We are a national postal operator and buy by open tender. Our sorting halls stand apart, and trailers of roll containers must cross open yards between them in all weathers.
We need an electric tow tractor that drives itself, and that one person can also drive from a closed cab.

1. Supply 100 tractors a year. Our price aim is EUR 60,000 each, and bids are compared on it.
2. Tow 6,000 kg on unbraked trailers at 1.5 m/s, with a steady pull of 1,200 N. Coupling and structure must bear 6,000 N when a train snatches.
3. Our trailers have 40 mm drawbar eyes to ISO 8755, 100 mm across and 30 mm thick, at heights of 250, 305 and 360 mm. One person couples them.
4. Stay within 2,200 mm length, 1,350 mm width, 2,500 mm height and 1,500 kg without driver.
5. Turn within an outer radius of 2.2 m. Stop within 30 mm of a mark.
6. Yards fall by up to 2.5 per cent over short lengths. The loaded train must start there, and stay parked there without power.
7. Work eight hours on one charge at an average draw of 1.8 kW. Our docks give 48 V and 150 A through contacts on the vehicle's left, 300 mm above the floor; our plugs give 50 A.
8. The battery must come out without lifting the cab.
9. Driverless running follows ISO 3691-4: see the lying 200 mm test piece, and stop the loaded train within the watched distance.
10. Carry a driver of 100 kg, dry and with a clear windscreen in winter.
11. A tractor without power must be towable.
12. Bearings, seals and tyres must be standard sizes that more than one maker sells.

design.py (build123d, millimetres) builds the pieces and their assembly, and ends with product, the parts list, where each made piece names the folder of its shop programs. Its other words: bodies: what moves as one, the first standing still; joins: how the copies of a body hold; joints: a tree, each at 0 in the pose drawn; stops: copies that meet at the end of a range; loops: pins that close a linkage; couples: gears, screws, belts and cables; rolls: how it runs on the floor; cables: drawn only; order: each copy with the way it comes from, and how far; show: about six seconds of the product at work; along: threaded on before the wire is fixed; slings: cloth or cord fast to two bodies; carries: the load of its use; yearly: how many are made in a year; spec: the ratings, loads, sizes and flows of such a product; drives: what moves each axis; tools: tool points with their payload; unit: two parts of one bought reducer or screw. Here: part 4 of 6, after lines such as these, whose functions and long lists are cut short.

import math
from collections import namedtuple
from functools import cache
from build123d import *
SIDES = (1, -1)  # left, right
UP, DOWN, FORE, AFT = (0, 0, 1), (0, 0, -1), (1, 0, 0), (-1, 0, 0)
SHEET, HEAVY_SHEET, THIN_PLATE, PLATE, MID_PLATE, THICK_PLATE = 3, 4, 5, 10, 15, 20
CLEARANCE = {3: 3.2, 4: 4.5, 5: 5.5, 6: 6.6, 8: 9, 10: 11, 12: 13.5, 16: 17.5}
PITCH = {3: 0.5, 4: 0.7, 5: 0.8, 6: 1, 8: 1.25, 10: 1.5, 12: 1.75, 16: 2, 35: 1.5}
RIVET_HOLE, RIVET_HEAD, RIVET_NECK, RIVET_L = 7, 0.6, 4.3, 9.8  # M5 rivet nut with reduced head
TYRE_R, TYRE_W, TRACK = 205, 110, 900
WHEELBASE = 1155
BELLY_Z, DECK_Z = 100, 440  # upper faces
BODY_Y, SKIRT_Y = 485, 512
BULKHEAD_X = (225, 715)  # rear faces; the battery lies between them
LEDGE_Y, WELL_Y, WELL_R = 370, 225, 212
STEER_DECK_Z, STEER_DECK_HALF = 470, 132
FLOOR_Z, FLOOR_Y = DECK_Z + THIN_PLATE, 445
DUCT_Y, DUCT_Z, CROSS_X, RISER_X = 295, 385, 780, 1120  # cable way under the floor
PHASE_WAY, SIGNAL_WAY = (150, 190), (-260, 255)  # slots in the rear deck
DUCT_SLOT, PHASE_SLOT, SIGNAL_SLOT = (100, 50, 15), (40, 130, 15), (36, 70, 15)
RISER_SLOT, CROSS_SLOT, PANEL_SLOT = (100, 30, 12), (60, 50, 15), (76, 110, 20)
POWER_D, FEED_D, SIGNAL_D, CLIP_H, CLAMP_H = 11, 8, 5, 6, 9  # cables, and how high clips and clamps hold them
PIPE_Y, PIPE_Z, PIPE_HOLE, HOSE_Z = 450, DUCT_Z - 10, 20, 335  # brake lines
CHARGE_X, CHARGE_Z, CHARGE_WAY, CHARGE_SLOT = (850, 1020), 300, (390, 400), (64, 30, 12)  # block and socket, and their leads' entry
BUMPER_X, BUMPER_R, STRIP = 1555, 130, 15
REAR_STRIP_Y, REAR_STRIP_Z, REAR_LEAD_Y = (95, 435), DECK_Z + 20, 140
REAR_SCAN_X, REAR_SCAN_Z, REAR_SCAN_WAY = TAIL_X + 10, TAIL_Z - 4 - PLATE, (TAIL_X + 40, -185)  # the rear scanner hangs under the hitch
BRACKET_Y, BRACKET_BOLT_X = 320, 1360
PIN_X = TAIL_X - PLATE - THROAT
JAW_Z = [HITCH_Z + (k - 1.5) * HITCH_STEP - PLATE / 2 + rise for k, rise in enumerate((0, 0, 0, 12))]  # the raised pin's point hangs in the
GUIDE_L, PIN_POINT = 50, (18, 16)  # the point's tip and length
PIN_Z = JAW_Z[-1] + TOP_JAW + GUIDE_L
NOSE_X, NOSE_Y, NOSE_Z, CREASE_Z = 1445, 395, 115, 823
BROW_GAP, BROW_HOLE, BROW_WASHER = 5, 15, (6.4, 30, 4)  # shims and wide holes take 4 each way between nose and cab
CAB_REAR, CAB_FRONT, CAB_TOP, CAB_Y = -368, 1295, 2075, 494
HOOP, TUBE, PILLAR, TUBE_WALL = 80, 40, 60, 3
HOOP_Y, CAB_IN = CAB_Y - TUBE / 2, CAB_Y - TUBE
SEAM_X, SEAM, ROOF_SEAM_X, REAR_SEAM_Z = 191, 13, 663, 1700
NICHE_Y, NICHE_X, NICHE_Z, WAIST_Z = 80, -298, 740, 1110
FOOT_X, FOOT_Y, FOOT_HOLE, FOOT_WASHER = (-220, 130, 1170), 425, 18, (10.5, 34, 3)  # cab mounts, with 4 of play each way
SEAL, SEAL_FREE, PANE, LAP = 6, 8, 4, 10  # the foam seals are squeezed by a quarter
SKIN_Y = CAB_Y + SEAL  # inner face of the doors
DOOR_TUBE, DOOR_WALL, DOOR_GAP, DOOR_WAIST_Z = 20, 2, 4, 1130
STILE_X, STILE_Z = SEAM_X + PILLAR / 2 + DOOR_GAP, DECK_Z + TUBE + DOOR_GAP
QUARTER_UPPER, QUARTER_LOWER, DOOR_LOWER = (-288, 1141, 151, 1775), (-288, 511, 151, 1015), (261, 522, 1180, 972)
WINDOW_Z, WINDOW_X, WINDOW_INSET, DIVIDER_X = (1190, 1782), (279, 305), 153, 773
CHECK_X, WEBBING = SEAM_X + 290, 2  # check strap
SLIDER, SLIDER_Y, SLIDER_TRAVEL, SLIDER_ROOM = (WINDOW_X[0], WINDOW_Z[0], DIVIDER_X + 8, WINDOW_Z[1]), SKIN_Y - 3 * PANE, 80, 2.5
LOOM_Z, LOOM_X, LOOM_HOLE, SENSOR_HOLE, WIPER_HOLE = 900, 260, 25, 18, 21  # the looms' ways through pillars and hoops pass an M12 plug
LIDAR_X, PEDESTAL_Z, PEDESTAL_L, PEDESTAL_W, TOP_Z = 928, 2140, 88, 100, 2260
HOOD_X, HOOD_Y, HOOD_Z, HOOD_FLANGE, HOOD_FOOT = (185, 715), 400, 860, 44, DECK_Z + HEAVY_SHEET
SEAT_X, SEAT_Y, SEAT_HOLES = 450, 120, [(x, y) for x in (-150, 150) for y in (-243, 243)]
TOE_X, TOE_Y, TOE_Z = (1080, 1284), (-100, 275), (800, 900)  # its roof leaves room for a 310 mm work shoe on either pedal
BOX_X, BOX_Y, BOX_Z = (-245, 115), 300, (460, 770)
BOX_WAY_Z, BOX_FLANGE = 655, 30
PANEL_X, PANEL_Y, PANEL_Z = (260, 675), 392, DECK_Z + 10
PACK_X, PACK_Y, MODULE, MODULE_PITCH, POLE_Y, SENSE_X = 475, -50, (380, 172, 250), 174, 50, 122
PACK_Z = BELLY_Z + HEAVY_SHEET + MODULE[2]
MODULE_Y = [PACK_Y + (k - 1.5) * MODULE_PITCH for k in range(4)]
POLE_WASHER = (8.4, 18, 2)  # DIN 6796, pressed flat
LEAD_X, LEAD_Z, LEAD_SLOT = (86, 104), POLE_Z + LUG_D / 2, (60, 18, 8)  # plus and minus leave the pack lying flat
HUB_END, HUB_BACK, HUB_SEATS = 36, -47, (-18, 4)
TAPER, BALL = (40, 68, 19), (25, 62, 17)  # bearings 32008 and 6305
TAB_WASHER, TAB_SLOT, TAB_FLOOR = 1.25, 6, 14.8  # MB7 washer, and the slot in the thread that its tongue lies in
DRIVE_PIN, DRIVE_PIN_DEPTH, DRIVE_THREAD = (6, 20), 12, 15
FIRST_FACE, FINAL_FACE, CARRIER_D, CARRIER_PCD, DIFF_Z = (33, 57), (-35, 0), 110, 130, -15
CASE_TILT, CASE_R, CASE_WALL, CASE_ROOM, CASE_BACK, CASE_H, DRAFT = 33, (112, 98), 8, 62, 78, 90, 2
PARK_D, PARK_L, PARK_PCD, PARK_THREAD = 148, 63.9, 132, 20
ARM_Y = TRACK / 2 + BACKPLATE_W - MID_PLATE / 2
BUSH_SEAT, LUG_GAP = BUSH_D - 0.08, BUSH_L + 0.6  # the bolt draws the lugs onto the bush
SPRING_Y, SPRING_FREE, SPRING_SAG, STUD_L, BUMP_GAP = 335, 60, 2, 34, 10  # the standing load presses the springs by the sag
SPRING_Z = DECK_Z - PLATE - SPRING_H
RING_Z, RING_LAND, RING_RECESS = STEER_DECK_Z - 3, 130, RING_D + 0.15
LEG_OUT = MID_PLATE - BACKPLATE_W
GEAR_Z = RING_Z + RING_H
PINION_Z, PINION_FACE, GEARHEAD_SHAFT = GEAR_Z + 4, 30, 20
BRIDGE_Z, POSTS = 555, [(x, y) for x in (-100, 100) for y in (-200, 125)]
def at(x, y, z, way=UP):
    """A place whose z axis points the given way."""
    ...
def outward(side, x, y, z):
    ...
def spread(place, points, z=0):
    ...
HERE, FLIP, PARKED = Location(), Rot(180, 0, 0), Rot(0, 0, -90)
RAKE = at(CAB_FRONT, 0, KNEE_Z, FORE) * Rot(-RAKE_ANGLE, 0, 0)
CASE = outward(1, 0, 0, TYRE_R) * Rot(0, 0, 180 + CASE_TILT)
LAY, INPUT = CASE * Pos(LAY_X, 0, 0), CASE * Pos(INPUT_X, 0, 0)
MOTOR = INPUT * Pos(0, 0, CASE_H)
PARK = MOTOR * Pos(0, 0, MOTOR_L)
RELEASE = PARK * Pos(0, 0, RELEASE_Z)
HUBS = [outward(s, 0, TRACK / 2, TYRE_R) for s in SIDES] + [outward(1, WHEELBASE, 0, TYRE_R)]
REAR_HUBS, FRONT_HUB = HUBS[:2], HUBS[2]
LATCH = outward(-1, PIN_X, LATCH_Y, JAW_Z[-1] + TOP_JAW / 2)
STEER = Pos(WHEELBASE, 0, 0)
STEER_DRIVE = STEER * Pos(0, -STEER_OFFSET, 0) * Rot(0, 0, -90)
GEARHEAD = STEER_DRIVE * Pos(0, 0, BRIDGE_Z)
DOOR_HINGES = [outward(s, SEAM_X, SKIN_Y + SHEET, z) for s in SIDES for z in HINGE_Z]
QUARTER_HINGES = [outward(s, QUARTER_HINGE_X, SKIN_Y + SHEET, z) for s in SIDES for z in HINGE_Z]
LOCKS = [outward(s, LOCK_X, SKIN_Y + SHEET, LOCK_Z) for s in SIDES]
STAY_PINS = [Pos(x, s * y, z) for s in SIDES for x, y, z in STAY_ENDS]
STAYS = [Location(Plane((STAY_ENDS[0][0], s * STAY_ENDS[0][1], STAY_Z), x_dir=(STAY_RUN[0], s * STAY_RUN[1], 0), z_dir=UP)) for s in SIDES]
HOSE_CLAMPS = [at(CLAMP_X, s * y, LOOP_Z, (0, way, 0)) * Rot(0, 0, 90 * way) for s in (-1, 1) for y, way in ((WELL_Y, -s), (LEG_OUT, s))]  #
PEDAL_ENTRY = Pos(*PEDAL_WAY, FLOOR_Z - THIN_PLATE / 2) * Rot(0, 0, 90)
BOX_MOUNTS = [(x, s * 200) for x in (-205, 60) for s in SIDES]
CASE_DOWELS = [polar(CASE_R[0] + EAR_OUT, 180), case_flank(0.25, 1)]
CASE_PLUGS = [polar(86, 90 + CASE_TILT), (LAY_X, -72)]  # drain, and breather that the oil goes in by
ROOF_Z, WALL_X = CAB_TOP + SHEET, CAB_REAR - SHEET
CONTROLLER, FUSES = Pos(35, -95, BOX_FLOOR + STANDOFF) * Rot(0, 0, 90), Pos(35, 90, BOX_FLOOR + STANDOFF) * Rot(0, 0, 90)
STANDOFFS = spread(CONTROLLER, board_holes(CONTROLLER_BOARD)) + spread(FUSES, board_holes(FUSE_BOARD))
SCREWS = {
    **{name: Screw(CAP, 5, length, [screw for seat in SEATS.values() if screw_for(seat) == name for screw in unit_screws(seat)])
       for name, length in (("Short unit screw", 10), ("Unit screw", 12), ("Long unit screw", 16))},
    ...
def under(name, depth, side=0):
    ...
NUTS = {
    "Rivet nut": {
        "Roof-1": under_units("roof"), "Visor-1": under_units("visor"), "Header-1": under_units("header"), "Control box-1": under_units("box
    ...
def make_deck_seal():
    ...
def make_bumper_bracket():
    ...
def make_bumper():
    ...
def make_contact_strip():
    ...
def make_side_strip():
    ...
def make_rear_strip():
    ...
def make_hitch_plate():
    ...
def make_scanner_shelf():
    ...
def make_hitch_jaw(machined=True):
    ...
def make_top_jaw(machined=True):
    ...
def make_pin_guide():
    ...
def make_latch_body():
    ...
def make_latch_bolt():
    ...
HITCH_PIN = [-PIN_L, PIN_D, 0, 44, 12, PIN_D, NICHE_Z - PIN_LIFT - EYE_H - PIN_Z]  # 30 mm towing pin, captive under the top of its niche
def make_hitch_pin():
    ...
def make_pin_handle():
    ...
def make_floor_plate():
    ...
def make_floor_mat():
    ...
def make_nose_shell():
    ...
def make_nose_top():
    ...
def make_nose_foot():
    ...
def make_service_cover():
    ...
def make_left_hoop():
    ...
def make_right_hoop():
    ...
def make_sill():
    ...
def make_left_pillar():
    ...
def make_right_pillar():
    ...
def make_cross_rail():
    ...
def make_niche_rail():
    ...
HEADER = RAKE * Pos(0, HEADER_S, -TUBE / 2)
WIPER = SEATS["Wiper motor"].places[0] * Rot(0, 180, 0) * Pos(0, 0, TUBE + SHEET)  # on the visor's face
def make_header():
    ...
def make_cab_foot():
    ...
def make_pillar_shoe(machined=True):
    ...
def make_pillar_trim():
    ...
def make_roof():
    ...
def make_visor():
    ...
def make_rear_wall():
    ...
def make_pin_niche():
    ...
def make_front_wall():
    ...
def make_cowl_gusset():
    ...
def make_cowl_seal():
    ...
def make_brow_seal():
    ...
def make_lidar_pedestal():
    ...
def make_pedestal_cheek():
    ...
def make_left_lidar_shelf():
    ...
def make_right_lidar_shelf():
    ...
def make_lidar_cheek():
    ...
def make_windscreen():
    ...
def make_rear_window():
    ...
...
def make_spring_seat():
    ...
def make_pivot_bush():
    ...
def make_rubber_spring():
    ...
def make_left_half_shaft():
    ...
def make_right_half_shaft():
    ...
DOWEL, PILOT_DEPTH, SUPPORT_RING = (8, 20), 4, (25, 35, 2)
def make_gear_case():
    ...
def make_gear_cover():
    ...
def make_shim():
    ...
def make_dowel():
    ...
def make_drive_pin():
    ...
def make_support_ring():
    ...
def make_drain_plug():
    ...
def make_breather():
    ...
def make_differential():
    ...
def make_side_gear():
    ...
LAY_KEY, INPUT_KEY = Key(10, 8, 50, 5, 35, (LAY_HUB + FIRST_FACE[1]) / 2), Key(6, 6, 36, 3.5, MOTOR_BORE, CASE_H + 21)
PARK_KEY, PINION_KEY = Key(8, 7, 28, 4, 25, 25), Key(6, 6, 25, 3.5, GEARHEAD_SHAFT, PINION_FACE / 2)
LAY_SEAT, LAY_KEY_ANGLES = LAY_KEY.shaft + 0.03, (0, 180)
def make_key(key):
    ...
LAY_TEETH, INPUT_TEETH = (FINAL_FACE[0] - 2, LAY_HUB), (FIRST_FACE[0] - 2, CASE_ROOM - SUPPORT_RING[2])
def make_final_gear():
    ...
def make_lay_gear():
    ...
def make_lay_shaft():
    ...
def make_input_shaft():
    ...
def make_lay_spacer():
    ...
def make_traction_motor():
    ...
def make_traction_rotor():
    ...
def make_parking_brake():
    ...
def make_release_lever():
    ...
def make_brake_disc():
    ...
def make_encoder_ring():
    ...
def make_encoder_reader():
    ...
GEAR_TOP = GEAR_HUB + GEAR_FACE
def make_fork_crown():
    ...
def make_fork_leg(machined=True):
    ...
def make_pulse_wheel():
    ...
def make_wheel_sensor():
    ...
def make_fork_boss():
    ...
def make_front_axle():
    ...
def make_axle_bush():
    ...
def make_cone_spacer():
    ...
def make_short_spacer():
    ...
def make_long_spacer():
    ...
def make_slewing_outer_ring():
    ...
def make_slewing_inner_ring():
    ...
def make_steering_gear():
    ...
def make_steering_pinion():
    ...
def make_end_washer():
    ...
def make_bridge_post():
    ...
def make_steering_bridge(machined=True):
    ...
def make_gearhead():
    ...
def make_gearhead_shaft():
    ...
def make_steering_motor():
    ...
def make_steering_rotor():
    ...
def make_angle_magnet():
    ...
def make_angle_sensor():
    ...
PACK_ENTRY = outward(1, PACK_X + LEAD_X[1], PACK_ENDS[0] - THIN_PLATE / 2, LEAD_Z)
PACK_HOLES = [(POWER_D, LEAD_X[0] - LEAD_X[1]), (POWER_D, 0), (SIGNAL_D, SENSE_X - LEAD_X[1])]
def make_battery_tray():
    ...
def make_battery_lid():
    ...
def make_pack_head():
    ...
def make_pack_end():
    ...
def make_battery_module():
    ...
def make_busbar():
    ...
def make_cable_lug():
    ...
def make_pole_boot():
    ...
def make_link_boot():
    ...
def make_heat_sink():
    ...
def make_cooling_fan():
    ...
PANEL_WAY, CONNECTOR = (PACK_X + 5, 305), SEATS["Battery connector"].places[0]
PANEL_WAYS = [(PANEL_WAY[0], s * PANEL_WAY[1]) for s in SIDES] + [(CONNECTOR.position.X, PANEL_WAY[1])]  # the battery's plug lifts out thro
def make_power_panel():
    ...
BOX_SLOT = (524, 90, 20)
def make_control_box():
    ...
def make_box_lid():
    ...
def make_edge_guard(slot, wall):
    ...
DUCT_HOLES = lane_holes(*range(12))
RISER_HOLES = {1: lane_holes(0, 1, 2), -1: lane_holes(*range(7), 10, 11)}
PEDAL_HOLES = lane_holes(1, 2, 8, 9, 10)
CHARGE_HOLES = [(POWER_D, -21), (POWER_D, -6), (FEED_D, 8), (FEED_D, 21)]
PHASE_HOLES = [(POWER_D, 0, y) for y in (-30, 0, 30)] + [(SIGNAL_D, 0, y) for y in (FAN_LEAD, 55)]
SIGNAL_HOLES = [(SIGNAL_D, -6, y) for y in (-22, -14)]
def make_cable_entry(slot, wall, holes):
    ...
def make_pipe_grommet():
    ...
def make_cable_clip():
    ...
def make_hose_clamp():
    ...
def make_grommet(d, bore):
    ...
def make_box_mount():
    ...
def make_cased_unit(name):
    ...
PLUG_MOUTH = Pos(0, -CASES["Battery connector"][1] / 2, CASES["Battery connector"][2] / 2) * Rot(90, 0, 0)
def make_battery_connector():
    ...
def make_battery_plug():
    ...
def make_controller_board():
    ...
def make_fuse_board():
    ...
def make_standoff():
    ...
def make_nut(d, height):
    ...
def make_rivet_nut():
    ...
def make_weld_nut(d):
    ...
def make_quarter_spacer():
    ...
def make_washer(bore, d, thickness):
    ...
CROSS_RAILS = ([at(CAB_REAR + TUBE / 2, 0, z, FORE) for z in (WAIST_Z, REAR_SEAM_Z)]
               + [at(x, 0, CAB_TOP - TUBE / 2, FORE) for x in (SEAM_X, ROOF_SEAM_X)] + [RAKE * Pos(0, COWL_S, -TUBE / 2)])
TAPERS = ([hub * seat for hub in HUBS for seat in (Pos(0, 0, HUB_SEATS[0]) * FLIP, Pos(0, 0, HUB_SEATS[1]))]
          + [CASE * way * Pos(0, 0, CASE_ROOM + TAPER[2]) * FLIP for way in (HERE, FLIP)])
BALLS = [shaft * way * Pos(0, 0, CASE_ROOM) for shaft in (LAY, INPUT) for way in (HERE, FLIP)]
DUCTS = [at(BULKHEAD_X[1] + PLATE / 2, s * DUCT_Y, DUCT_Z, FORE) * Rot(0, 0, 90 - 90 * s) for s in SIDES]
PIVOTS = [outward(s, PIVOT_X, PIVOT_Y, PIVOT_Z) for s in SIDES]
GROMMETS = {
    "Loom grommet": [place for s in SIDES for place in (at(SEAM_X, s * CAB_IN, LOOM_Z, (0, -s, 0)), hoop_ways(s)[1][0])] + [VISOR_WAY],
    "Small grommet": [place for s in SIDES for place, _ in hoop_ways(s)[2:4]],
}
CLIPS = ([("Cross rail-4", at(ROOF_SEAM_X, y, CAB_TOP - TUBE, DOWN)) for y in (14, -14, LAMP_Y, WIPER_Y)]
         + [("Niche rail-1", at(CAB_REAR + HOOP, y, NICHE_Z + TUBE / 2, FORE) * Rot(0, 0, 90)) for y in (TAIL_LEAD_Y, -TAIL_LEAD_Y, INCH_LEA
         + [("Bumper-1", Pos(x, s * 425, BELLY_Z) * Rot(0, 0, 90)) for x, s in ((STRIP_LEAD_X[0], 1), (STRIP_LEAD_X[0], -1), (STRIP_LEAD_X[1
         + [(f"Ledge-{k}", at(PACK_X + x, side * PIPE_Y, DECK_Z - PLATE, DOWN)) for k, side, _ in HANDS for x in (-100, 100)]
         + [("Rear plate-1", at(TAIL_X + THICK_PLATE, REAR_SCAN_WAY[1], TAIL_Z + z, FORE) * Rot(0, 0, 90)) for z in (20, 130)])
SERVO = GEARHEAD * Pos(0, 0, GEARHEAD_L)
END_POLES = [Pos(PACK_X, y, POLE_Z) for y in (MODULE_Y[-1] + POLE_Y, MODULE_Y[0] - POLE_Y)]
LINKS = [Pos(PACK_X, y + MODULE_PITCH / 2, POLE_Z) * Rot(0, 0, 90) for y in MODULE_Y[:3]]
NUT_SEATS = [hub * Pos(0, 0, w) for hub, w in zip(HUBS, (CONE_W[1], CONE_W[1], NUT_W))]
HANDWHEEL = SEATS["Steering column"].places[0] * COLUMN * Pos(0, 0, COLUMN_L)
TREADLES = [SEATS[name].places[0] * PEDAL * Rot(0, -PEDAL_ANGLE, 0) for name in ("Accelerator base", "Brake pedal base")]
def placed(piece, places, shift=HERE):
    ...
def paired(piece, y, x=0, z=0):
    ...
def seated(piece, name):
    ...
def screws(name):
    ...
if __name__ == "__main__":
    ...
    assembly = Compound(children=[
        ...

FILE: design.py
        *paired(make_bumper_bracket(), BRACKET_Y, BRACKET_BOLT_X, BELLY_Z),  # Bumper bracket
        PARKED * make_bumper(),  # Bumper-1
        PARKED * make_contact_strip(),  # Contact strip-1
        *paired(make_side_strip(), SKIRT_Y - STRIP / 2, 0, BELLY_Z - MID_PLATE / 2),  # Side strip
        *placed(make_rear_strip(), [at(WALL_X, s * sum(REAR_STRIP_Y) / 2, REAR_STRIP_Z, AFT) for s in SIDES]),  # Rear strip
        PARKED * make_hitch_plate(),  # Hitch plate-1
        PARKED * make_scanner_shelf(),  # Scanner shelf-1
        *placed(make_hitch_jaw(), [Pos(PIN_X, 0, z) for z in JAW_Z[:-1]]),  # Hitch jaw
        PARKED * Pos(PIN_X, 0, JAW_Z[-1]) * make_top_jaw(),  # Top jaw-1
        PARKED * Pos(PIN_X, 0, PIN_Z - GUIDE_L) * make_pin_guide(),  # Pin guide-1
        PARKED * LATCH * make_latch_body(),  # Latch body-1
        PARKED * LATCH * make_latch_bolt(),  # Latch bolt-1
        PARKED * Pos(PIN_X, 0, PIN_Z) * make_hitch_pin(),  # Hitch pin-1
        PARKED * Pos(PIN_X, 0, PIN_Z + HITCH_PIN[-1]) * make_pin_handle(),  # Pin handle-1
        PARKED * make_floor_plate(),  # Floor plate-1
        PARKED * STEER * make_deck_seal(),  # Deck seal-1
        PARKED * make_floor_mat(),  # Floor mat-1
        PARKED * make_nose_shell(),  # Nose shell-1
        PARKED * make_nose_top(),  # Nose top-1
        *paired(make_nose_foot(), BRACKET_Y, NOSE_X, BELLY_Z),  # Nose foot
        PARKED * make_service_cover(),  # Service cover-1
        PARKED * make_left_hoop(),  # Left hoop-1
        PARKED * make_right_hoop(),  # Right hoop-1
        *paired(make_sill(), HOOP_Y, 0, DECK_Z + TUBE / 2),  # Sill
        PARKED * Pos(SEAM_X, HOOP_Y, 0) * make_left_pillar(),  # Left pillar-1
        PARKED * Pos(SEAM_X, -HOOP_Y, 0) * make_right_pillar(),  # Right pillar-1
        *placed(make_cross_rail(), CROSS_RAILS),  # Cross rail
        PARKED * Pos(CAB_REAR + HOOP / 2, 0, NICHE_Z + TUBE / 2) * make_niche_rail(),  # Niche rail-1
        PARKED * HEADER * make_header(),  # Header-1
        *placed(make_cab_foot(), [Pos(x, s * FOOT_Y, DECK_Z) * Rot(0, 0, 90 - 90 * s) for s in SIDES for x in FOOT_X]),  # Cab foot
        *placed(make_washer(*FOOT_WASHER), SCREWS["Cab bolt"].places),  # Cab washer
        *placed(make_washer(*BROW_WASHER), SCREWS["Brow screw"].places),  # Brow washer
        *placed(make_washer(CLEARANCE[6], 24, BROW_GAP), under("Brow screw", BROW_WASHER[2] + HEAVY_SHEET)),  # Brow shim
        *placed(make_pillar_shoe(), [at(CAB_FRONT - HOOP / 2, s * CAB_Y, DECK_Z, (0, -s, 0)) * Rot(0, 0, 90 - 90 * s) for s in SIDES]),  # Pillar shoe
        *paired(make_pillar_trim(), CAB_Y - SEAL / 2),  # Pillar trim
        PARKED * make_roof(),  # Roof-1
        PARKED * make_visor(),  # Visor-1
        PARKED * make_rear_wall(),  # Rear wall-1
        PARKED * make_pin_niche(),  # Pin niche-1
        PARKED * make_front_wall(),  # Front wall-1
        *paired(make_cowl_gusset(), BODY_Y - SHEET / 2),  # Cowl gusset
        PARKED * make_cowl_seal(),  # Cowl seal-1
        PARKED * make_brow_seal(),  # Brow seal-1
        PARKED * make_lidar_pedestal(),  # Lidar pedestal-1
        *paired(make_pedestal_cheek(), (PEDESTAL_W - SHEET) / 2),  # Pedestal cheek
        PARKED * make_left_lidar_shelf(),  # Left lidar shelf-1
        PARKED * make_right_lidar_shelf(),  # Right lidar shelf-1
        *paired(make_lidar_cheek(), CAB_Y + SHEET / 2),  # Lidar cheek
        PARKED * RAKE * make_windscreen(),  # Windscreen-1
        PARKED * make_rear_window(),  # Rear window-1
        *paired(make_door_skin(), SKIN_Y + SHEET / 2),  # Door skin
        *paired(make_quarter_frame(), SKIN_Y + SHEET / 2),  # Quarter frame
        *paired(make_door_bow(), SKIN_Y - DOOR_TUBE / 2),  # Door bow
        *paired(make_door_stile(), SKIN_Y - DOOR_TUBE / 2, STILE_X + DOOR_TUBE / 2),  # Door stile
        *paired(make_door_bottom_rail(), SKIN_Y - DOOR_TUBE / 2, 0, STILE_Z + DOOR_TUBE / 2),  # Door bottom rail
        *paired(make_door_waist_rail(), SKIN_Y - DOOR_TUBE / 2, 0, DOOR_WAIST_Z),  # Door waist rail
        *paired(make_door_seal(), SKIN_Y - SEAL_FREE / 2),  # Door seal
        *paired(make_quarter_seal(), SKIN_Y - SEAL_FREE / 2),  # Quarter seal
        *paired(make_door_pane(), SKIN_Y - PANE / 2),  # Door pane
        *paired(make_upper_quarter_pane(), SKIN_Y - PANE / 2),  # Upper quarter pane
        *paired(make_lower_quarter_pane(), SKIN_Y - PANE / 2),  # Lower quarter pane
        *paired(bead(DOOR_LOWER), SKIN_Y + HEAVY_SHEET / 2),  # Door bead
        *paired(bead(QUARTER_UPPER), SKIN_Y + HEAVY_SHEET / 2),  # Upper quarter bead
        *paired(bead(QUARTER_LOWER), SKIN_Y + HEAVY_SHEET / 2),  # Lower quarter bead
        *paired(make_window_frame(), SKIN_Y - PANE / 2),  # Window frame
        *paired(make_main_light(), SLIDER_Y),  # Main light
        *paired(make_window_track(), SLIDER_Y),  # Window track
        *paired(make_window_catch(), SLIDER_Y - PANE / 2 - 8, SLIDER[0] + 15, sum(WINDOW_Z) / 2),  # Window catch
        *paired(make_front_light(), SKIN_Y - 1.5 * PANE),  # Front light
        *placed(make_door_hinge_base(), DOOR_HINGES),  # Door hinge base
        *placed(make_door_hinge_leaf(), DOOR_HINGES),  # Door hinge leaf
        *placed(make_check_strap(), [Pos(CHECK_X, 0, 0) * Rot(0, 0, 90 - 90 * s) for s in SIDES]),  # Check strap
        *placed(make_stay_lug(), STAY_PINS),  # Stay lug
        *placed(make_stay_tube(), STAYS),  # Stay tube
        *placed(make_stay_rod(), STAYS),  # Stay rod
        *placed(make_stay_screw(), STAY_PINS),  # Stay screw
        *placed(make_quarter_hinge_foot(), QUARTER_HINGES),  # Quarter hinge foot
        *placed(make_quarter_hinge_leaf(), QUARTER_HINGES),  # Quarter hinge leaf
        *placed(make_lock_body(), LOCKS),  # Lock body
        *placed(make_lock_tongue(), LOCKS),  # Lock tongue
        *seated(make_door_switch(), "Door switch"),  # Door switch
        *seated(make_roof_lidar(), "Roof lidar"),  # Roof lidar
        *seated(make_side_lidar(), "Side lidar"),  # Side lidar
        *seated(make_depth_camera(), "Depth camera"),  # Depth camera
        *seated(make_safety_scanner(), "Safety scanner"),  # Safety scanner
        *seated(make_rear_scanner(), "Rear scanner"),  # Rear scanner
        *seated(make_antenna(), "Antenna"),  # Antenna
        *seated(make_thermometer(), "Thermometer"),  # Thermometer
        *seated(make_roof_lamp(), "Roof lamp"),  # Roof lamp
        *seated(make_roof_lamp_lens(), "Roof lamp"),  # Roof lamp lens
        *seated(make_tail_lamp(), "Tail lamp"),  # Tail lamp
        *seated(make_tail_lamp_lens(), "Tail lamp"),  # Tail lamp lens
        *seated(make_work_lamp(), "Work lamp"),  # Work lamp
        *seated(make_mirror(), "Mirror"),  # Mirror
        *seated(make_pillar_cover(), "Pillar cover"),  # Pillar cover
        *seated(make_grab_handle(), "Grab handle"),  # Grab handle
        *seated(make_stop_station(), "Stop station"),  # Stop station
        *seated(make_stop_button(), "Stop station"),  # Stop button
        *seated(make_wiper_motor(), "Wiper motor"),  # Wiper motor
        PARKED * WIPER * Rot(0, 0, WIPER_PARK) * make_wiper_spindle(),  # Wiper spindle-1
        PARKED * WIPER * Rot(0, 0, WIPER_PARK) * make_wiper_arm(),  # Wiper arm-1
        *seated(make_inching_station(), "Inching station"),  # Inching station
        *seated(make_trailer_socket(), "Trailer socket"),  # Trailer socket
        *seated(make_charging_block(), "Charging block"),  # Charging block
        *seated(make_charging_socket(), "Charging socket"),  # Charging socket
        *seated(make_battery_switch(), "Battery switch"),  # Battery switch
        *seated(make_battery_knob(), "Battery switch"),  # Battery knob
        *seated(make_cab_heater(), "Cab heater"),  # Cab heater
        PARKED * make_hood(),  # Hood-1
        PARKED * make_hood_front(),  # Hood front-1
        PARKED * make_fuse_cover(),  # Fuse cover-1
        PARKED * make_kick_plate(),  # Kick plate-1
        PARKED * make_hood_back(),  # Hood back-1
        PARKED * make_console(),  # Console-1
        PARKED * make_console_cover(),  # Console cover-1
        PARKED * make_footboard(),  # Footboard-1
        PARKED * make_sensor_cover(),  # Sensor cover-1
        PARKED * make_toe_box(),  # Toe box-1
        *placed(make_toe_cheek(), [Pos(0, TOE_Y[1] + SHEET / 2, 0), Pos(0, TOE_Y[0] - SHEET / 2, 0)]),  # Toe cheek
        *placed(make_console_foot(), [Pos(0, 0, FLOOR_Z + HEAVY_SHEET / 2) * way for way in (HERE, FLIP)]),  # Console foot
        PARKED * make_dashboard(),  # Dashboard-1
        PARKED * Pos(SEAT_X, SEAT_Y, HOOD_Z) * make_seat(),  # Seat-1
        *seated(make_steering_column(), "Steering column"),  # Steering column
        PARKED * HANDWHEEL * make_steering_wheel(),  # Steering wheel-1
        *seated(make_operator_panel(), "Operator panel"),  # Operator panel
        *seated(make_brake_reservoir(), "Brake reservoir"),  # Brake reservoir
        *seated(make_accelerator_base(), "Accelerator base"),  # Accelerator base
        *seated(make_brake_pedal_base(), "Brake pedal base"),  # Brake pedal base
        PARKED * TREADLES[0] * make_accelerator(),  # Accelerator-1
        PARKED * TREADLES[1] * make_brake_pedal(),  # Brake pedal-1
        *seated(make_towing_valve(), "Towing valve"),  # Towing valve
        *seated(make_valve_spindle(), "Towing valve"),  # Valve spindle
        *placed(make_tyre(), HUBS),  # Tyre
        *placed(make_rim(), HUBS),  # Rim
        *placed(make_hub(), HUBS),  # Hub
        *placed(make_brake_drum(), HUBS),  # Brake drum
        *placed(make_backplate(), HUBS),  # Backplate
        *placed(make_taper_cup(), TAPERS),  # Taper cup
        *placed(make_taper_cone(), TAPERS),  # Taper cone
        *placed(make_ball_outer_ring(), BALLS),  # Ball outer ring
        *placed(make_ball_inner_ring(), BALLS),  # Ball inner ring
        *placed(make_hub_seal(), [hub * Pos(0, 0, HUB_BACK) for hub in HUBS] + [FRONT_HUB * Pos(0, 0, HUB_END) * FLIP]),  # Hub seal
        PARKED * INPUT * Pos(0, 0, CASE_H - PILOT_DEPTH + 0.4) * FLIP * make_input_seal(),  # Input seal-1
        *placed(make_cone_spacer(), HUBS),  # Cone spacer
        *placed(make_tab_washer(), NUT_SEATS),  # Tab washer
        *placed(make_lock_nut(), NUT_SEATS, Pos(0, 0, TAB_WASHER)),  # Lock nut
        *placed(make_drive_flange(), REAR_HUBS),  # Drive flange
        *placed(make_drive_pin(), [pin for hub in REAR_HUBS for pin in spread(hub, DRIVE_PINS, HUB_END - DRIVE_PIN[1] / 2 - 0.5)]),  # Drive pin
        *placed(make_hub_cap(), REAR_HUBS),  # Hub cap
        *placed(make_axle_tube(), [outward(s, 0, 0, TYRE_R) for s in SIDES]),  # Axle tube
        *placed(make_axle_flange(), [CASE, CASE * FLIP], Pos(0, 0, CASE_H)),  # Axle flange
        *paired(make_trailing_arm(), ARM_Y, 0, TYRE_R),  # Trailing arm
        *paired(make_spring_seat(), SPRING_Y, 0, SPRING_Z),  # Spring seat
        *placed(make_pivot_eye(), PIVOTS),  # Pivot eye
        *placed(make_pivot_bush(), PIVOTS),  # Pivot bush
        *placed(make_nut(12, 10.8), SCREWS["Pivot bolt"].places, Pos(0, 0, -LUG_GAP - 2 * PLATE) * FLIP),  # Pivot nut
        *paired(make_rubber_spring(), SPRING_Y, 0, SPRING_Z),  # Rubber spring
        *placed(make_nut(16, 14.8), [at(0, s * SPRING_Y, z, way) for z, way in ((SPRING_Z - PLATE, DOWN), (DECK_Z, UP)) for s in SIDES]),  # Spring nut
        PARKED * HUBS[0] * make_left_half_shaft(),  # Left half shaft-1
        PARKED * HUBS[1] * make_right_half_shaft(),  # Right half shaft-1
        PARKED * CASE * make_gear_case(),  # Gear case-1
        PARKED * CASE * FLIP * make_gear_cover(),  # Gear cover-1
        *placed(make_shim(), [CASE, CASE * FLIP], Pos(0, 0, CASE_ROOM + TAPER[2])),  # Shim
        *placed(make_dowel(), spread(CASE, CASE_DOWELS, -DOWEL[1] / 2)),  # Dowel
        PARKED * CASE * FLIP * Pos(*CASE_PLUGS[0], CASE_H) * make_drain_plug(),  # Drain plug-1
        PARKED * CASE * FLIP * Pos(*CASE_PLUGS[1], CASE_H) * make_breather(),  # Breather-1
        PARKED * CASE * make_differential(),  # Differential-1
        *placed(make_side_gear(), [at(0, DIFF_Z, TYRE_R, (0, s, 0)) for s in SIDES]),  # Side gear
        PARKED * CASE * make_final_gear(),  # Final gear-1
        PARKED * LAY * make_lay_gear(),  # Lay gear-1
        PARKED * LAY * make_lay_shaft(),  # Lay shaft-1
        PARKED * LAY * make_lay_spacer(),  # Lay spacer-1
        *placed(make_key(LAY_KEY), [LAY * Rot(0, 0, angle) for angle in LAY_KEY_ANGLES]),  # Lay key
        PARKED * INPUT * make_input_shaft(),  # Input shaft-1
        PARKED * INPUT * Pos(0, 0, INPUT_TEETH[1]) * make_support_ring(),  # Support ring-1
        PARKED * INPUT * make_key(INPUT_KEY),  # Input key-1
        PARKED * MOTOR * make_traction_motor(),  # Traction motor-1
        PARKED * MOTOR * make_traction_rotor(),  # Traction rotor-1
        PARKED * PARK * make_key(PARK_KEY),  # Brake key-1
        PARKED * PARK * make_parking_brake(),  # Parking brake-1
        PARKED * PARK * make_brake_disc(),  # Brake disc-1
        PARKED * RELEASE * make_release_lever(),  # Release lever-1
        PARKED * PARK * Pos(0, 0, PARK_L + 2) * make_encoder_ring(),  # Encoder ring-1
        PARKED * PARK * make_encoder_reader(),  # Encoder reader-1
        PARKED * STEER * make_fork_crown(),  # Fork crown-1
        *paired(make_fork_leg(), LEG_OUT - MID_PLATE / 2, WHEELBASE, TYRE_R),  # Fork leg
        PARKED * STEER * make_fork_boss(),  # Fork boss-1
        PARKED * FRONT_HUB * make_front_axle(),  # Front axle-1
        PARKED * FRONT_HUB * make_short_spacer(),  # Short spacer-1
        PARKED * FRONT_HUB * make_long_spacer(),  # Long spacer-1
        PARKED * FRONT_HUB * make_pulse_wheel(),  # Pulse wheel-1
        *seated(make_wheel_sensor(), "Wheel sensor"),  # Wheel sensor
        PARKED * FRONT_HUB * make_axle_bush(),  # Axle bush-1
        PARKED * STEER * Pos(0, 0, RING_Z) * make_slewing_outer_ring(),  # Slewing outer ring-1
        PARKED * STEER * Pos(0, 0, RING_Z) * make_slewing_inner_ring(),  # Slewing inner ring-1
        PARKED * STEER * Pos(0, 0, GEAR_Z) * Rot(0, 0, -90) * make_steering_gear(),  # Steering gear-1
        PARKED * STEER_DRIVE * Pos(0, 0, PINION_Z) * make_steering_pinion(),  # Steering pinion-1
        PARKED * STEER_DRIVE * Pos(0, 0, PINION_Z) * make_key(PINION_KEY),  # Pinion key-1
        PARKED * STEER_DRIVE * Pos(0, 0, PINION_Z - SHEET) * make_end_washer(),  # End washer-1
        *placed(make_bridge_post(), spread(STEER, POSTS, STEER_DECK_Z)),  # Bridge post
        PARKED * STEER * Pos(0, 0, BRIDGE_Z) * make_steering_bridge(),  # Steering bridge-1
        PARKED * GEARHEAD * make_gearhead(),  # Gearhead-1
        PARKED * GEARHEAD * make_gearhead_shaft(),  # Gearhead shaft-1
        PARKED * SERVO * make_steering_motor(),  # Steering motor-1
        PARKED * SERVO * make_steering_rotor(),  # Steering rotor-1
        PARKED * STEER * Pos(0, 0, GEAR_Z + GEAR_TOP) * make_angle_magnet(),  # Angle magnet-1
        *seated(make_angle_sensor(), "Angle sensor"),  # Angle sensor
        PARKED * make_battery_tray(),  # Battery tray-1
        *placed(make_battery_module(), [Pos(PACK_X, y, PACK_Z - MODULE[2]) for y in MODULE_Y]),  # Battery module
        PARKED * make_pack_head(),  # Pack head-1
        PARKED * make_pack_end(),  # Pack end-1
        PARKED * make_battery_lid(),  # Battery lid-1
        PARKED * PACK_ENTRY * make_cable_entry(LEAD_SLOT, THIN_PLATE, PACK_HOLES),  # Pack grommet-1
        *placed(make_busbar(), LINKS),  # Busbar
        *placed(make_link_boot(), LINKS),  # Link boot
        *placed(make_cable_lug(), END_POLES),  # Cable lug
        *placed(make_washer(*POLE_WASHER), SCREWS["Pole screw"].places),  # Pole washer
        *placed(make_pole_boot(), END_POLES),  # Pole boot
        PARKED * make_power_panel(),  # Power panel-1
        *seated(make_heat_sink(), "Heat sink"),  # Heat sink
        *seated(make_cooling_fan(), "Cooling fan"),  # Cooling fan
        PARKED * make_control_box(),  # Control box-1
        PARKED * make_box_lid(),  # Box lid-1
        *placed(make_edge_guard(BOX_SLOT, SHEET), [at(x, 0, BOX_WAY_Z, way) for x, way in zip(BOX_X, (AFT, FORE))]),  # Box grommet
        *placed(make_edge_guard(CROSS_SLOT, PLATE), [outward(s, CROSS_X, WELL_Y + PLATE, DUCT_Z) for s in SIDES]),  # Well grommet
        *placed(make_edge_guard(PANEL_SLOT, PANEL_Z - DECK_Z), spread(HERE, PANEL_WAYS, PANEL_Z)),  # Panel grommet
        *placed(make_cable_entry(DUCT_SLOT, PLATE, DUCT_HOLES), DUCTS),  # Duct grommet
        PARKED * at(BULKHEAD_X[1] + PLATE / 2, *CHARGE_WAY, FORE) * make_cable_entry(CHARGE_SLOT, PLATE, CHARGE_HOLES),  # Charge grommet-1
        *placed(make_pipe_grommet(), [at(x, s * PIPE_Y, PIPE_Z, FORE) for x in BULKHEAD_X for s in SIDES] + [Pos(*REAR_SCAN_WAY, DECK_Z - PLATE)]),  # Pipe grommet
        PARKED * PEDAL_ENTRY * make_cable_entry(RISER_SLOT, THIN_PLATE, PEDAL_HOLES),  # Pedal grommet-1
        PARKED * Pos(RISER_X, DUCT_Y, FLOOR_Z - THIN_PLATE / 2) * make_cable_entry(RISER_SLOT, THIN_PLATE, RISER_HOLES[1]),  # Left floor grommet-1
        PARKED * Pos(RISER_X, -DUCT_Y, FLOOR_Z - THIN_PLATE / 2) * make_cable_entry(RISER_SLOT, THIN_PLATE, RISER_HOLES[-1]),  # Right floor grommet-1

        PARKED * Pos(*PHASE_WAY, DECK_Z - PLATE / 2) * make_cable_entry(PHASE_SLOT, PLATE, PHASE_HOLES),  # Phase grommet-1
        PARKED * Pos(*SIGNAL_WAY, DECK_Z - PLATE / 2) * make_cable_entry(SIGNAL_SLOT, PLATE, SIGNAL_HOLES),  # Signal grommet-1
        *placed(make_grommet(LOOM_HOLE, LOOM_HOLE - 4), GROMMETS["Loom grommet"]),  # Loom grommet
        *placed(make_grommet(SENSOR_HOLE, SIGNAL_D + 1), GROMMETS["Small grommet"]),  # Small grommet
        *placed(make_cable_clip(), [place for _, place in CLIPS]),  # Cable clip
        *placed(make_hose_clamp(), HOSE_CLAMPS),  # Hose clamp
        *placed(make_box_mount(), spread(HERE, BOX_MOUNTS, DECK_Z)),  # Box mount
        PARKED * CONTROLLER * make_controller_board(),  # Controller board-1
        PARKED * FUSES * make_fuse_board(),  # Fuse board-1
        *placed(make_standoff(), STANDOFFS),  # Standoff
        *placed(make_quarter_spacer(), SCREWS["Quarter screw"].places, Pos(0, 0, RIVET_HEAD - SHEET - SEAL)),  # Quarter spacer
        *placed(make_rivet_nut(), sum(NUTS["Rivet nut"].values(), [])),  # Rivet nut
        *placed(make_weld_nut(6), sum(NUTS["Small weld nut"].values(), [])),  # Small weld nut
        *placed(make_weld_nut(8), sum(NUTS["Large weld nut"].values(), [])),  # Large weld nut
        *seated(make_cased_unit("Traction inverter"), "Traction inverter"),  # Traction inverter
        *seated(make_cased_unit("Steering drive"), "Steering drive"),  # Steering drive
        *seated(make_cased_unit("Converter"), "Converter"),  # Converter
        *seated(make_cased_unit("Battery manager"), "Battery manager"),  # Battery manager
        *seated(make_cased_unit("Main contactor"), "Main contactor"),  # Main contactor
        *seated(make_cased_unit("Charge contactor"), "Charge contactor"),  # Charge contactor
        *seated(make_cased_unit("Main fuse"), "Main fuse"),  # Main fuse
        *seated(make_cased_unit("Branch fuses"), "Branch fuses"),  # Branch fuses
        *seated(make_battery_connector(), "Battery connector"),  # Battery connector
        PARKED * CONNECTOR * PLUG_MOUTH * make_battery_plug(),  # Battery plug-1
        *seated(make_cased_unit("Plus block"), "Plus block"),  # Plus block
        *seated(make_cased_unit("Minus block"), "Minus block"),  # Minus block
        *seated(make_cased_unit("Signal block"), "Signal block"),  # Signal block
        *seated(make_cased_unit("Navigation computer"), "Navigation computer"),  # Navigation computer
        *seated(make_cased_unit("Safety controller"), "Safety controller"),  # Safety controller
        *seated(make_cased_unit("Ethernet switch"), "Ethernet switch"),  # Ethernet switch
        *seated(make_cased_unit("Radio"), "Radio"),  # Radio
        *seated(make_cased_unit("Horn"), "Horn"),  # Horn
        *seated(make_cased_unit("Key relay"), "Key relay"),  # Key relay
        *seated(make_cased_unit("Socket contactor"), "Socket contactor"),  # Socket contactor
        *seated(make_cased_unit("Socket fuse"), "Socket fuse"),  # Socket fuse
        *seated(make_cased_unit("Brake actuator"), "Brake actuator"),  # Brake actuator
        *screws("Short unit screw"),  # Short unit screw
        *screws("Unit screw"),  # Unit screw
        *screws("Long unit screw"),  # Long unit screw
        *screws("Cab bolt"),  # Cab bolt
        *screws("Bumper bolt"),  # Bumper bolt
        *screws("Nose bolt"),  # Nose bolt
        *screws("Brow screw"),  # Brow screw
        *screws("Hatch screw"),  # Hatch screw
        *screws("Hitch bolt"),  # Hitch bolt
        *screws("Floor screw"),  # Floor screw
        *screws("Hood screw"),  # Hood screw
        *screws("Seat bolt"),  # Seat bolt
        *screws("Console screw"),  # Console screw
        *screws("Panel screw"),  # Panel screw
        *screws("Tray screw"),  # Tray screw
        *screws("Pack screw"),  # Pack screw
        *screws("Pole screw"),  # Pole screw
        *screws("Box screw"),  # Box screw
        *screws("Lid screw"),  # Lid screw
        *screws("Board screw"),  # Board screw
        *screws("Hinge screw"),  # Hinge screw
        *screws("Lock screw"),  # Lock screw
        *screws("Leaf screw"),  # Leaf screw
        *screws("Hinge foot screw"),  # Hinge foot screw
        *screws("Quarter screw"),  # Quarter screw
        *screws("Wheel bolt"),  # Wheel bolt
        *screws("Drive screw"),  # Drive screw
        *screws("Backplate screw"),  # Backplate screw
        *screws("Pivot bolt"),  # Pivot bolt
        *screws("Tube screw"),  # Tube screw
        *screws("Case screw"),  # Case screw
        *screws("Final gear screw"),  # Final gear screw
        *screws("Motor screw"),  # Motor screw
        *screws("Brake screw"),  # Brake screw
        *screws("Reader screw"),  # Reader screw
        *screws("Ring screw"),  # Ring screw
        *screws("Fork screw"),  # Fork screw
        *screws("Steering gear screw"),  # Steering gear screw
        *screws("Bridge screw"),  # Bridge screw
        *screws("Gearhead screw"),  # Gearhead screw
        *screws("Pinion screw"),  # Pinion screw
        *screws("Cover screw"),  # Cover screw
        *screws("Battery cover screw"),  # Battery cover screw
        *screws("Check screw"),  # Check screw
        *screws("Clamp screw"),  # Clamp screw
        *screws("Pulse wheel screw"),  # Pulse wheel screw
        *screws("Console cover screw"),  # Console cover screw
        *screws("Sensor cover screw"),  # Sensor cover screw
    ])


# ---------------------------------------------------------------- pieces

GREY, BLACK, TURQUOISE = "#606163 paint", "#1e1e20 paint", "#2cf0e6 paint"
S235, S355, C45, GEAR_STEEL, CRMO = "mild steel S235", "structural steel S355", "steel C45", "case-hardening steel 16MnCr5", "alloy steel 42CrMo4"


def point(place, x=0, y=0, z=0):
    return [round(v, 3) for v in (place * Pos(x, y, z)).position]


def axis(place):
    return [round(v, 6) for v in Plane(place).z_dir]


def parked(vector):
    return [round(v, 6) + 0.0 for v in (PARKED * Pos(*vector)).position]


def threads(d, points, start, end, male=False, pitch=None):
    return [{"male": male, "d": d, "pitch": pitch or PITCH[d], "from": [x, y, start], "to": [x, y, end]} for x, y in points]


def made(material, finish, names):
    return {name: {"folder": name.lower().replace(" ", "_"), "material": material, "finish": finish} for name in names.split(", ")}


def bought(what, material, finish, **grams):
    """The parts of one bought unit, each with its mass."""
    return {name.replace("_", " "): {"bought": what, "material": material, "finish": finish, "grams": mass} for name, mass in grams.items()}


PIECES = {
    **made(S235, GREY, "Belly plate, Left side plate, Right side plate, Rear plate, Rear bulkhead, Front bulkhead, Rear deck, Ledge, Well wall, Steering deck, Steering stop, "
           "Pivot lug, Bumper bracket, Floor plate, Nose shell, Nose top, Service cover, Left hoop, Right hoop, Sill, Left pillar, Right pillar, "
           "Cross rail, Niche rail, Header, Cab foot, Roof, Visor, Rear wall, Pin niche, Left lidar shelf, Right lidar shelf, Hood, Hood front, Hood back, "
           "Fuse cover, Kick plate, Pedestal cheek, Control box, Box lid, Battery cover, Tray cleat, Deck cap, Pillar shoe, Stay lug, Lidar cheek"),
    **made(S235, BLACK, "Bumper, Nose foot, Front wall, Cowl gusset, Lidar pedestal, Console, Console foot, Toe box, Toe cheek, Dashboard, Battery tray, Spring seat, "
           "Console cover, Footboard, Sensor cover, Pack head, Pack end, Battery lid"),
    **made(S235, TURQUOISE, "Door skin, Quarter frame, Door bow, Door stile, Door bottom rail, Door waist rail"),
    **made(S235, "zinc steel", "Pulse wheel, Steering bridge, Bridge post, Hub cap"),
    **made(S355, BLACK, "Hitch plate, Scanner shelf, Hitch jaw, Top jaw, Pin guide, Axle tube, Axle flange, Trailing arm, Pivot eye, Fork crown, Fork leg"),
    **made(C45, "zinc steel", "Hub, Fork boss, Short spacer, Long spacer, Axle bush"),
    **made(C45, "blackened steel", "Lay spacer, Cone spacer, Steering gear"),
    **made(CRMO, "zinc steel", "Hitch pin, Front axle, Drive flange"),
    **made(CRMO, "blackened steel", "Left half shaft, Right half shaft"),
    **made(GEAR_STEEL, "ground steel", "Final gear, Lay gear, Lay shaft, Input shaft, Steering pinion"),
    **made("cast iron", BLACK, "Gear case, Gear cover"),
    **made("aluminium 6061-T6", "aluminium", "Power panel"),
    **made("copper", "copper", "Busbar"),
    **made("FR4", "green", "Controller board, Fuse board"),
    **bought("safety edge 15 x 15, 8k2 terminated, bent to the bumper", "rubber EPDM", "black rubber", Contact_strip=380),
    **bought("safety edge 15 x 15 x 1100, 8k2 terminated", "rubber EPDM", "black rubber", Side_strip=280),
    **bought("safety edge 30 x 39 x 340, 8k2 terminated", "rubber EPDM", "black rubber", Rear_strip=260),
    **bought("EPDM edge strip 15 x 6, self-adhesive", "rubber EPDM", "black rubber", Pillar_trim=65),
    **bought("eye bolt DIN 580 M12", "steel", "zinc steel", Pin_handle=180),
    **bought("ribbed rubber floor mat, die-cut", "rubber NR", "black rubber", Floor_mat=850),
    **bought("laminated windscreen 936 x 780 x 6", "glass", "clear", Windscreen=10900),
    **bought("toughened pane 820 x 540 x 4", "glass", "clear", Rear_window=4400),
    **bought("toughened pane 939 x 470 x 4", "glass", "clear", Door_pane=4400),
    **bought("toughened pane 459 x 654 x 4", "glass", "clear", Upper_quarter_pane=3000),
    **bought("toughened pane 459 x 524 x 4", "glass", "clear", Lower_quarter_pane=2400),
    **bought("EPDM glazing bead 12 x 4, self-adhesive, 2690 long", "rubber EPDM", "black rubber", Door_bead=145),
    **bought("EPDM glazing bead 12 x 4, self-adhesive, 2100 long", "rubber EPDM", "black rubber", Upper_quarter_bead=115),
    **bought("EPDM glazing bead 12 x 4, self-adhesive, 1840 long", "rubber EPDM", "black rubber", Lower_quarter_bead=100),
    **bought("blanking cover 74 x 100 with gasket", "ASA", "black plastic", Pillar_cover=45),
    **bought("two-light sliding cab window with catch, in a black aluminium frame", "glass", "clear",
             Window_frame=1100, Window_track=520, Main_light=2950, Window_catch=15, Front_light=950),
    **bought("hollow EPDM foam door seal 9 x 8, endless", "foam", "black rubber", Door_seal=70),
    **bought("hollow EPDM foam quarter seal 9 x 8, endless", "foam", "black rubber", Quarter_seal=60),
    **bought("weld-on cab door hinge 12 x 110", S235, TURQUOISE, Door_hinge_base=110, Door_hinge_leaf=60),
    **bought("cranked corner hinge 32 x 52", "steel", BLACK, Quarter_hinge_foot=410, Quarter_hinge_leaf=280),
    **bought("quarter-turn door lock with steel tongue, detent and inside handle", "zinc", BLACK, Lock_body=220, Lock_tongue=158),
    **bought("3D navigation lidar, 16 lines, 24 V 10 W, Ethernet", "aluminium", "#4a4a4e plastic", Roof_lidar=900),
    **bought("3D obstacle lidar, 24 V 7 W, Ethernet", "aluminium", "#77777a plastic", Side_lidar=380),
    **bought("3D obstacle camera, 24 V 8 W, Ethernet", "aluminium", "black plastic", Depth_camera=520),
    **bought("outdoor safety laser scanner, 4 m field, 24 V 7 W, two OSSD outputs, in its mounting bracket", "aluminium", "black plastic", Safety_scanner=1450),
    **bought("compact safety laser scanner, 275 degrees, 3 m field, IP65, 24 V 4 W, two OSSD outputs", "aluminium", "black plastic", Rear_scanner=670),
    **bought("inductive safety sensor, flush, range 4, 24 V, two OSSD outputs", "PBT-GF30", "yellow plastic", Door_switch=45),
    **bought("Hall gear-tooth speed sensor 12 with flange, two channels, 24 V, IP69K", "PBT-GF30", "black plastic", Wheel_sensor=45),
    **bought("louvred intake filter 204 x 204 with G4 mat, IP55", "ASA", "#58595b plastic", Intake_filter=380),
    **bought("Wi-Fi and GNSS puck antenna", "ASA", "#38383a plastic", Antenna=70),
    **bought("outdoor air thermometer in a louvred shield, two Pt1000 elements", "ASA", "white plastic", Thermometer=80),
    **bought("tubular grab handle 264 x 60 on two feet", "steel", BLACK, Grab_handle=500),
    **bought("LED turn and warning lamp 48, red, 24 V 2 W", "PC", "black plastic", Roof_lamp=90, Roof_lamp_lens=35),
    **bought("LED tail and stop lamp 62 on an arm, 24 V 3 W", "PC", "black plastic", Tail_lamp=150, Tail_lamp_lens=55),
    **bought("LED work lamp, 24 V 18 W", "aluminium", "black plastic", Work_lamp=600),
    **bought("camera mirror 92 x 60: wide-angle rear-view camera, 24 V 2 W, Ethernet", "ASA", "#58595b plastic", Mirror=160),
    **bought("emergency stop station on a 4 mm steel bracket, 64 mm head, twist release, 2 NC", "PC", "black plastic", Stop_station=240, Stop_button=30),
    **bought("wiper gear motor 24 V 30 W, 6 N m, oscillating 95 degrees, self-parking", "steel", "black plastic", Wiper_motor=1150, Wiper_spindle=60),
    **bought("twin wiper arm 400 with 400 blade", "steel", BLACK, Wiper_arm=420),
    **bought("push-button station 24 V: hold-to-run forward and back, and emergency stop, two channels each", "PC", "black plastic", Inching_station=280),
    **bought("7-pin trailer socket ISO 1185, 24 V", "PA6", "black plastic", Trailer_socket=160),
    **bought("charging contact block 48 V 150 A with pilot contact and thermistor", "PA6-GF30", "black plastic", Charging_block=750),
    **bought("charging socket 48 V 50 A with pilot contact and flap", "PA6-GF30", "black plastic", Charging_socket=170),
    **bought("industrial truck seat with seat switch", "steel pan, vinyl cushions", "#2c2c2e plastic", Seat=12000),
    **bought("steer-by-wire column with 280 wheel, friction brake, dual sensor and stalks", "PA6-GF30", "#303032 plastic", Steering_column=3200, Steering_wheel=1100),
    **bought("7 inch operator panel with key, reset and stop button, 24 V 8 W", "PC-ABS", "black plastic", Operator_panel=1100),
    **bought("brake fluid reservoir with level switch", "PP", "white plastic", Brake_reservoir=80),
    **bought("floor accelerator with return spring and dual Hall sensor", "aluminium", BLACK, Accelerator_base=520, Accelerator=290),
    **bought("floor brake pedal with return spring, switch and tandem master cylinder", "aluminium", BLACK, Brake_pedal_base=1100, Brake_pedal=290),
    **bought("solid elastic wheel 4.00-8 on rim 3.00D-8, 950 kg", "rubber NR", "black rubber", Tyre=11200, Rim=3700),
    **bought("brake drum 170 x 40", "cast iron", BLACK, Brake_drum=2450),
    **bought("hydraulic brake backplate 170 with shoes and wheel cylinder", "steel", BLACK, Backplate=2600),
    **bought("taper roller bearing 32008, 40 x 68 x 19", "bearing steel 100Cr6", "ground steel", Taper_cup=89, Taper_cone=181),
    **bought("rotary shaft seal 50 x 68 x 8, type A, nbr", "rubber NBR", "black rubber", Hub_seal=18),
    **bought("NBR lip seal 25 x 47 x 7, DIN 3760 A", "rubber NBR", "black rubber", Input_seal=8),
    **bought("slotted shaft nut KM7, DIN 981, M35 x 1.5", "steel", "zinc steel", Lock_nut=70),
    **bought("tab washer MB7, DIN 5406", "steel", "steel", Tab_washer=10),
    **bought("large washer 10.5 x 34 x 3", "steel", "zinc steel", Cab_washer=19),
    **bought("thick washer 6.4 x 30 x 4", "steel", GREY, Brow_washer=21),
    **bought("spacer washer 6.6 x 24, chosen from 1 to 9 thick", "steel", "zinc steel", Brow_shim=16),
    **bought("bonded suspension bush 12 x 60 x 60, 8 kN radial", "steel", "blackened steel", Pivot_bush=650),
    **bought("bonded buffer mount 100 x 60 M16, 70 Shore A, 1300 N/mm, two studs cut to 34", "steel", "black rubber", Rubber_spring=1050),
    **bought("magnetic drain plug M16", "steel", "zinc steel", Drain_plug=35),
    **bought("breather plug M16", "brass", "brass", Breather=45),
    **bought("bevel differential gearbox insert, 1500 N m", "steel", "blackened steel", Differential=5200, Side_gear=450),
    **bought("AC traction motor 48 V 4.5 kW, 24 N m, 72 N m peak, hollow shaft, with thermistor", "aluminium", BLACK, Traction_motor=23000, Traction_rotor=10500),
    **bought("sealed spring-applied brake 23 N m (32 N m size, light springs), 24 V 40 W, bore 25, 148 x 63.9, flange, latching hand release with switch",
             S235, "zinc steel", Parking_brake=5000, Brake_disc=480, Release_lever=260),
    **bought("quarter-turn dump valve for brake fluid, 160 bar, 8 mm square, with detent and switch", "aluminium", "aluminium", Towing_valve=260, Valve_spindle=35),
    **bought("magnetic safety encoder 64, bore 20 with flat, two quadrature heads in a sealed cap", "steel", "black plastic", Encoder_ring=210, Encoder_reader=160),
    **bought("gear key 10 x 8 x 50, DIN 6885 A", C45, "steel", Lay_key=30),
    **bought("brake hub key 8 x 7 x 28, DIN 6885 A", C45, "steel", Brake_key=12),
    **bought("motor key 6 x 6 x 36, DIN 6885 A", C45, "steel", Input_key=10),
    **bought("pinion key 6 x 6 x 25, DIN 6885 A", C45, "steel", Pinion_key=7),
    **bought("bolted crossed roller bearing 90 x 210 x 25, static 76.8 kN", "bearing steel", "ground steel", Slewing_outer_ring=3041, Slewing_inner_ring=1859),
    **bought("planetary gearbox 40:1 with servo motor 48 V 400 W, 1.27 N m, and encoder", "steel", "#38383a paint",
             Gearhead=2100, Gearhead_shaft=1400, Steering_motor=1000, Steering_rotor=450),
    **bought("shaft end washer 6.6 x 28 x 3", "steel", "zinc steel", End_washer=13),
    **bought("absolute magnetic angle encoder, two channels, CAN, with M8 magnet", "aluminium", "black plastic", Angle_sensor=90, Angle_magnet=30),
    **bought("LiFePO4 battery module 12.8 V 300 Ah with cell protection and thermistor", "aluminium", "#9a9ca0 plastic", Battery_module=33000),
    **bought("straight cable lug 35 mm2 M8", "copper", "tin", Cable_lug=40),
    **bought("conical spring washer DIN 6796, 8.4 x 18 x 2, 2.6 high when free", "spring steel", "zinc steel", Pole_washer=3),
    **bought("grommet strip for 3 mm sheet, 1200 long", "rubber EPDM", "black rubber", Box_grommet=30),
    **bought("grommet strip for 10 mm plate, 195 long", "rubber EPDM", "black rubber", Well_grommet=9),
    **bought("grommet strip for 10 mm plate, 340 long", "rubber EPDM", "black rubber", Panel_grommet=14),
    **bought("split cable entry grommet 100 x 50, 12 ways", "rubber EPDM", "black rubber", Duct_grommet=52),
    **bought("split cable entry grommet 100 x 30, 3 ways", "rubber EPDM", "black rubber", Left_floor_grommet=16),
    **bought("split cable entry grommet 100 x 30, 5 ways", "rubber EPDM", "black rubber", Pedal_grommet=16),
    **bought("split cable entry grommet 60 x 18, 3 ways", "rubber EPDM", "black rubber", Pack_grommet=5),
    **bought("split cable entry grommet 100 x 30, 9 ways", "rubber EPDM", "black rubber", Right_floor_grommet=15),
    **bought("split cable entry grommet 64 x 30, 4 ways", "rubber EPDM", "black rubber", Charge_grommet=17),
    **bought("split cable entry grommet 130 x 40, 5 ways", "rubber EPDM", "black rubber", Phase_grommet=54),
    **bought("split cable entry grommet 70 x 36, 2 ways", "rubber EPDM", "black rubber", Signal_grommet=26),
    **bought("split pipe grommet 5 x 20 x 10", "rubber EPDM", "black rubber", Pipe_grommet=3),
    **bought("push-in grommet 21 x 25 for a 3 mm wall", "rubber EPDM", "black rubber", Loom_grommet=2),
    **bought("split push-in grommet 6 x 18 for a 3 mm wall", "rubber EPDM", "black rubber", Small_grommet=2.3),
    **bought("bonded cable clip 5", "PA6", "black plastic", Cable_clip=1),
    **bought("one-screw hose clamp 8", "PA6", "black plastic", Hose_clamp=5),
    **bought("EPDM foam strip 7 x 20, self-adhesive", "foam", "black rubber", Deck_seal=30),
    **bought("EPDM cowl weatherstrip, self-adhesive foot 19, flap 35 x 2 that stands 8 lower when free", "rubber EPDM", "black rubber", Cowl_seal=145),
    **bought("EPDM foam strip 7 x 6, self-adhesive", "foam", "black rubber", Brow_seal=5),
    **bought("door check strap, polyester webbing 25 x 2 with steel eyes, 5 kN", "fabric", "black fabric", Check_strap=35),
    **bought("sprung indexing bolt M12 x 1.5, pin 6, stroke 6, 6 to 18 N", "steel", "blackened steel", Latch_body=16, Latch_bolt=16),
    **bought("bearing shim 57 x 67.7, chosen from 0.2 to 0.8", "steel", "steel", Shim=4),
    **bought("thin-head M5 rivet nut, as set", "steel", "zinc steel", Rivet_nut=1.6),
    **bought("hexagon weld nut DIN 929 M6", S235, "steel", Small_weld_nut=3),
    **bought("hexagon weld nut DIN 929 M8", S235, "steel", Large_weld_nut=6),
    **bought("bonded buffer mount 30 x 20 M8, stud and tapped hole", "steel", "black rubber", Box_mount=45),
    **bought("brass board pillar M3 x 10 with 6 mm stud", "brass", "brass", Standoff=2),
    **bought("spacer sleeve 5.3 x 10 x 5.4", "steel", "zinc steel", Quarter_spacer=3),
    **bought("AC traction inverter 48 V 350 A with precharge, CAN", "aluminium", "black plastic", Traction_inverter=4100),
    **bought("servo drive 48 V 30 A with safe torque off, CAN", "aluminium", "aluminium", Steering_drive=750),
    **bought("isolated DC-DC converter 48 V to 24 V 600 W", "aluminium", "aluminium", Converter=1600),
    **bought("battery protection and management unit 16S 350 A, CAN, IP67", "aluminium", "#2a4a7a plastic", Battery_manager=1100),
    **bought("main contactor 48 V 250 A, coil 24 V", "PBT-GF30", "black plastic", Main_contactor=700),
    **bought("charge contactor 48 V 200 A, coil 48 V", "PBT-GF30", "black plastic", Charge_contactor=650),
    **bought("slow fuse 200 A 80 V in a sealed holder", "PBT-GF30", "white plastic", Main_fuse=190),
    **bought("fuses 30, 30, 20 and 20 A, 80 V, in a four-way holder with minus bar", "PBT-GF30", "white plastic", Branch_fuses=170),
    **bought("fuse 63 A 80 V in holder", "PBT-GF30", "white plastic", Socket_fuse=80),
    **bought("socket contactor 48 V 80 A, coil 48 V", "PBT-GF30", "black plastic", Socket_contactor=260),
    **bought("power relay 48 V 100 A, coil 48 V, with a 2 A fuse for its control lead", "PBT-GF30", "black plastic", Key_relay=280),
    **bought("emergency battery disconnect switch 48 V 250 A, push to open", "PBT-GF30", "black plastic", Battery_switch=480, Battery_knob=30),
    **bought("electro-hydraulic brake unit 48 V 500 W, 80 bar, two circuits with limiting valves; without power its accumulator applies the front circuit only",
             "aluminium", "aluminium", Brake_actuator=5200),
    **bought("extruded heat sink 400 x 200 x 40", "aluminium", "aluminium", Heat_sink=2260),
    **bought("axial fan 120 x 120 x 38, 24 V 12 W, 250 m3/h, IP68, with guard", "PBT-GF30", "black plastic", Cooling_fan=330),
    **bought("fresh-air heater and demister 48 V 600 W with blower, filter, switch, thermostat and thermal fuse", "PA6-GF30", "black plastic", Cab_heater=1900),
    **bought("gas strut 15/6, 200 N, 255 long, stroke 75, with eyes", "steel", BLACK, Stay_tube=85, Stay_rod=45),
    **bought("shoulder screw 8 x 14, M6", "steel", "blackened steel", Stay_screw=11),
    **bought("pole boot for an M8 straight lug", "rubber EPDM", "black rubber", Pole_boot=28),
    **bought("insulating boot for a 74 mm cell link", "rubber EPDM", "black rubber", Link_boot=48),
    **bought("support ring DIN 988, 25 x 35 x 2", "spring steel", "steel", Support_ring=7),
    **bought("slotted spring pin ISO 8752 6 x 20, heavy duty, 26.04 kN", "spring steel", "blackened steel", Drive_pin=2.8),
    **bought("battery socket 320 A with signal contacts, keyed, touch-proof", "PC", "#2a4a9a plastic", Battery_connector=380),
    **bought("battery plug 320 A with signal contacts, keyed, touch-proof", "PC", "#2a4a9a plastic", Battery_plug=220),
    **bought("insulated stud terminal block 350 A, two studs", "PBT-GF30", "red plastic", Plus_block=190),
    **bought("insulated stud terminal block 350 A, four studs", "PBT-GF30", "black plastic", Minus_block=420),
    **bought("signal distribution block, six M12 sockets", "PBT-GF30", "black plastic", Signal_block=170),
    **bought("fanless navigation computer with inertial unit, 24 V 60 W", "aluminium", "aluminium", Navigation_computer=2800),
    **bought("two-channel safety controller with encoder and analogue inputs, CAN, 24 V 6 W", "PC", "yellow plastic", Safety_controller=850),
    **bought("Ethernet switch, 10 ports with 24 V feed, 6 W", "aluminium", "#2a4a7a plastic", Ethernet_switch=550),
    **bought("Wi-Fi client, 24 V 5 W", "aluminium", "black plastic", Radio=280),
    **bought("warning sounder 24 V 10 W", "ABS", "black plastic", Horn=250),
    **bought("deep groove ball bearing 6305, 25 x 62 x 17, clearance C3", "bearing steel 100Cr6", "ground steel", Ball_outer_ring=125, Ball_inner_ring=105),
    "Dowel": {"bought": f"ISO2338 {DOWEL[0]}x{DOWEL[1]}"},
    "Pivot nut": {"bought": "ISO7040 M12"},
    "Spring nut": {"bought": "ISO7040 M16"},
    **{name: {"bought": f"{screw.standard} M{screw.d}x{screw.length}"} for name, screw in SCREWS.items()},
}
for red in ("Roof lamp lens", "Tail lamp lens", "Stop button"):
    PIECES[red]["finish"] = "#f0202c plastic"
PIECES["Rim"].update(material="steel", finish=GREY)
PIECES["Lock tongue"]["material"] = "steel"
PIECES["Stop station"]["material"] = "steel bracket, PC housing"
for framing in ("Window frame", "Window track", "Window catch"):
    PIECES[framing].update(material="aluminium", finish=BLACK)
CENTRE = [(0, 0)]
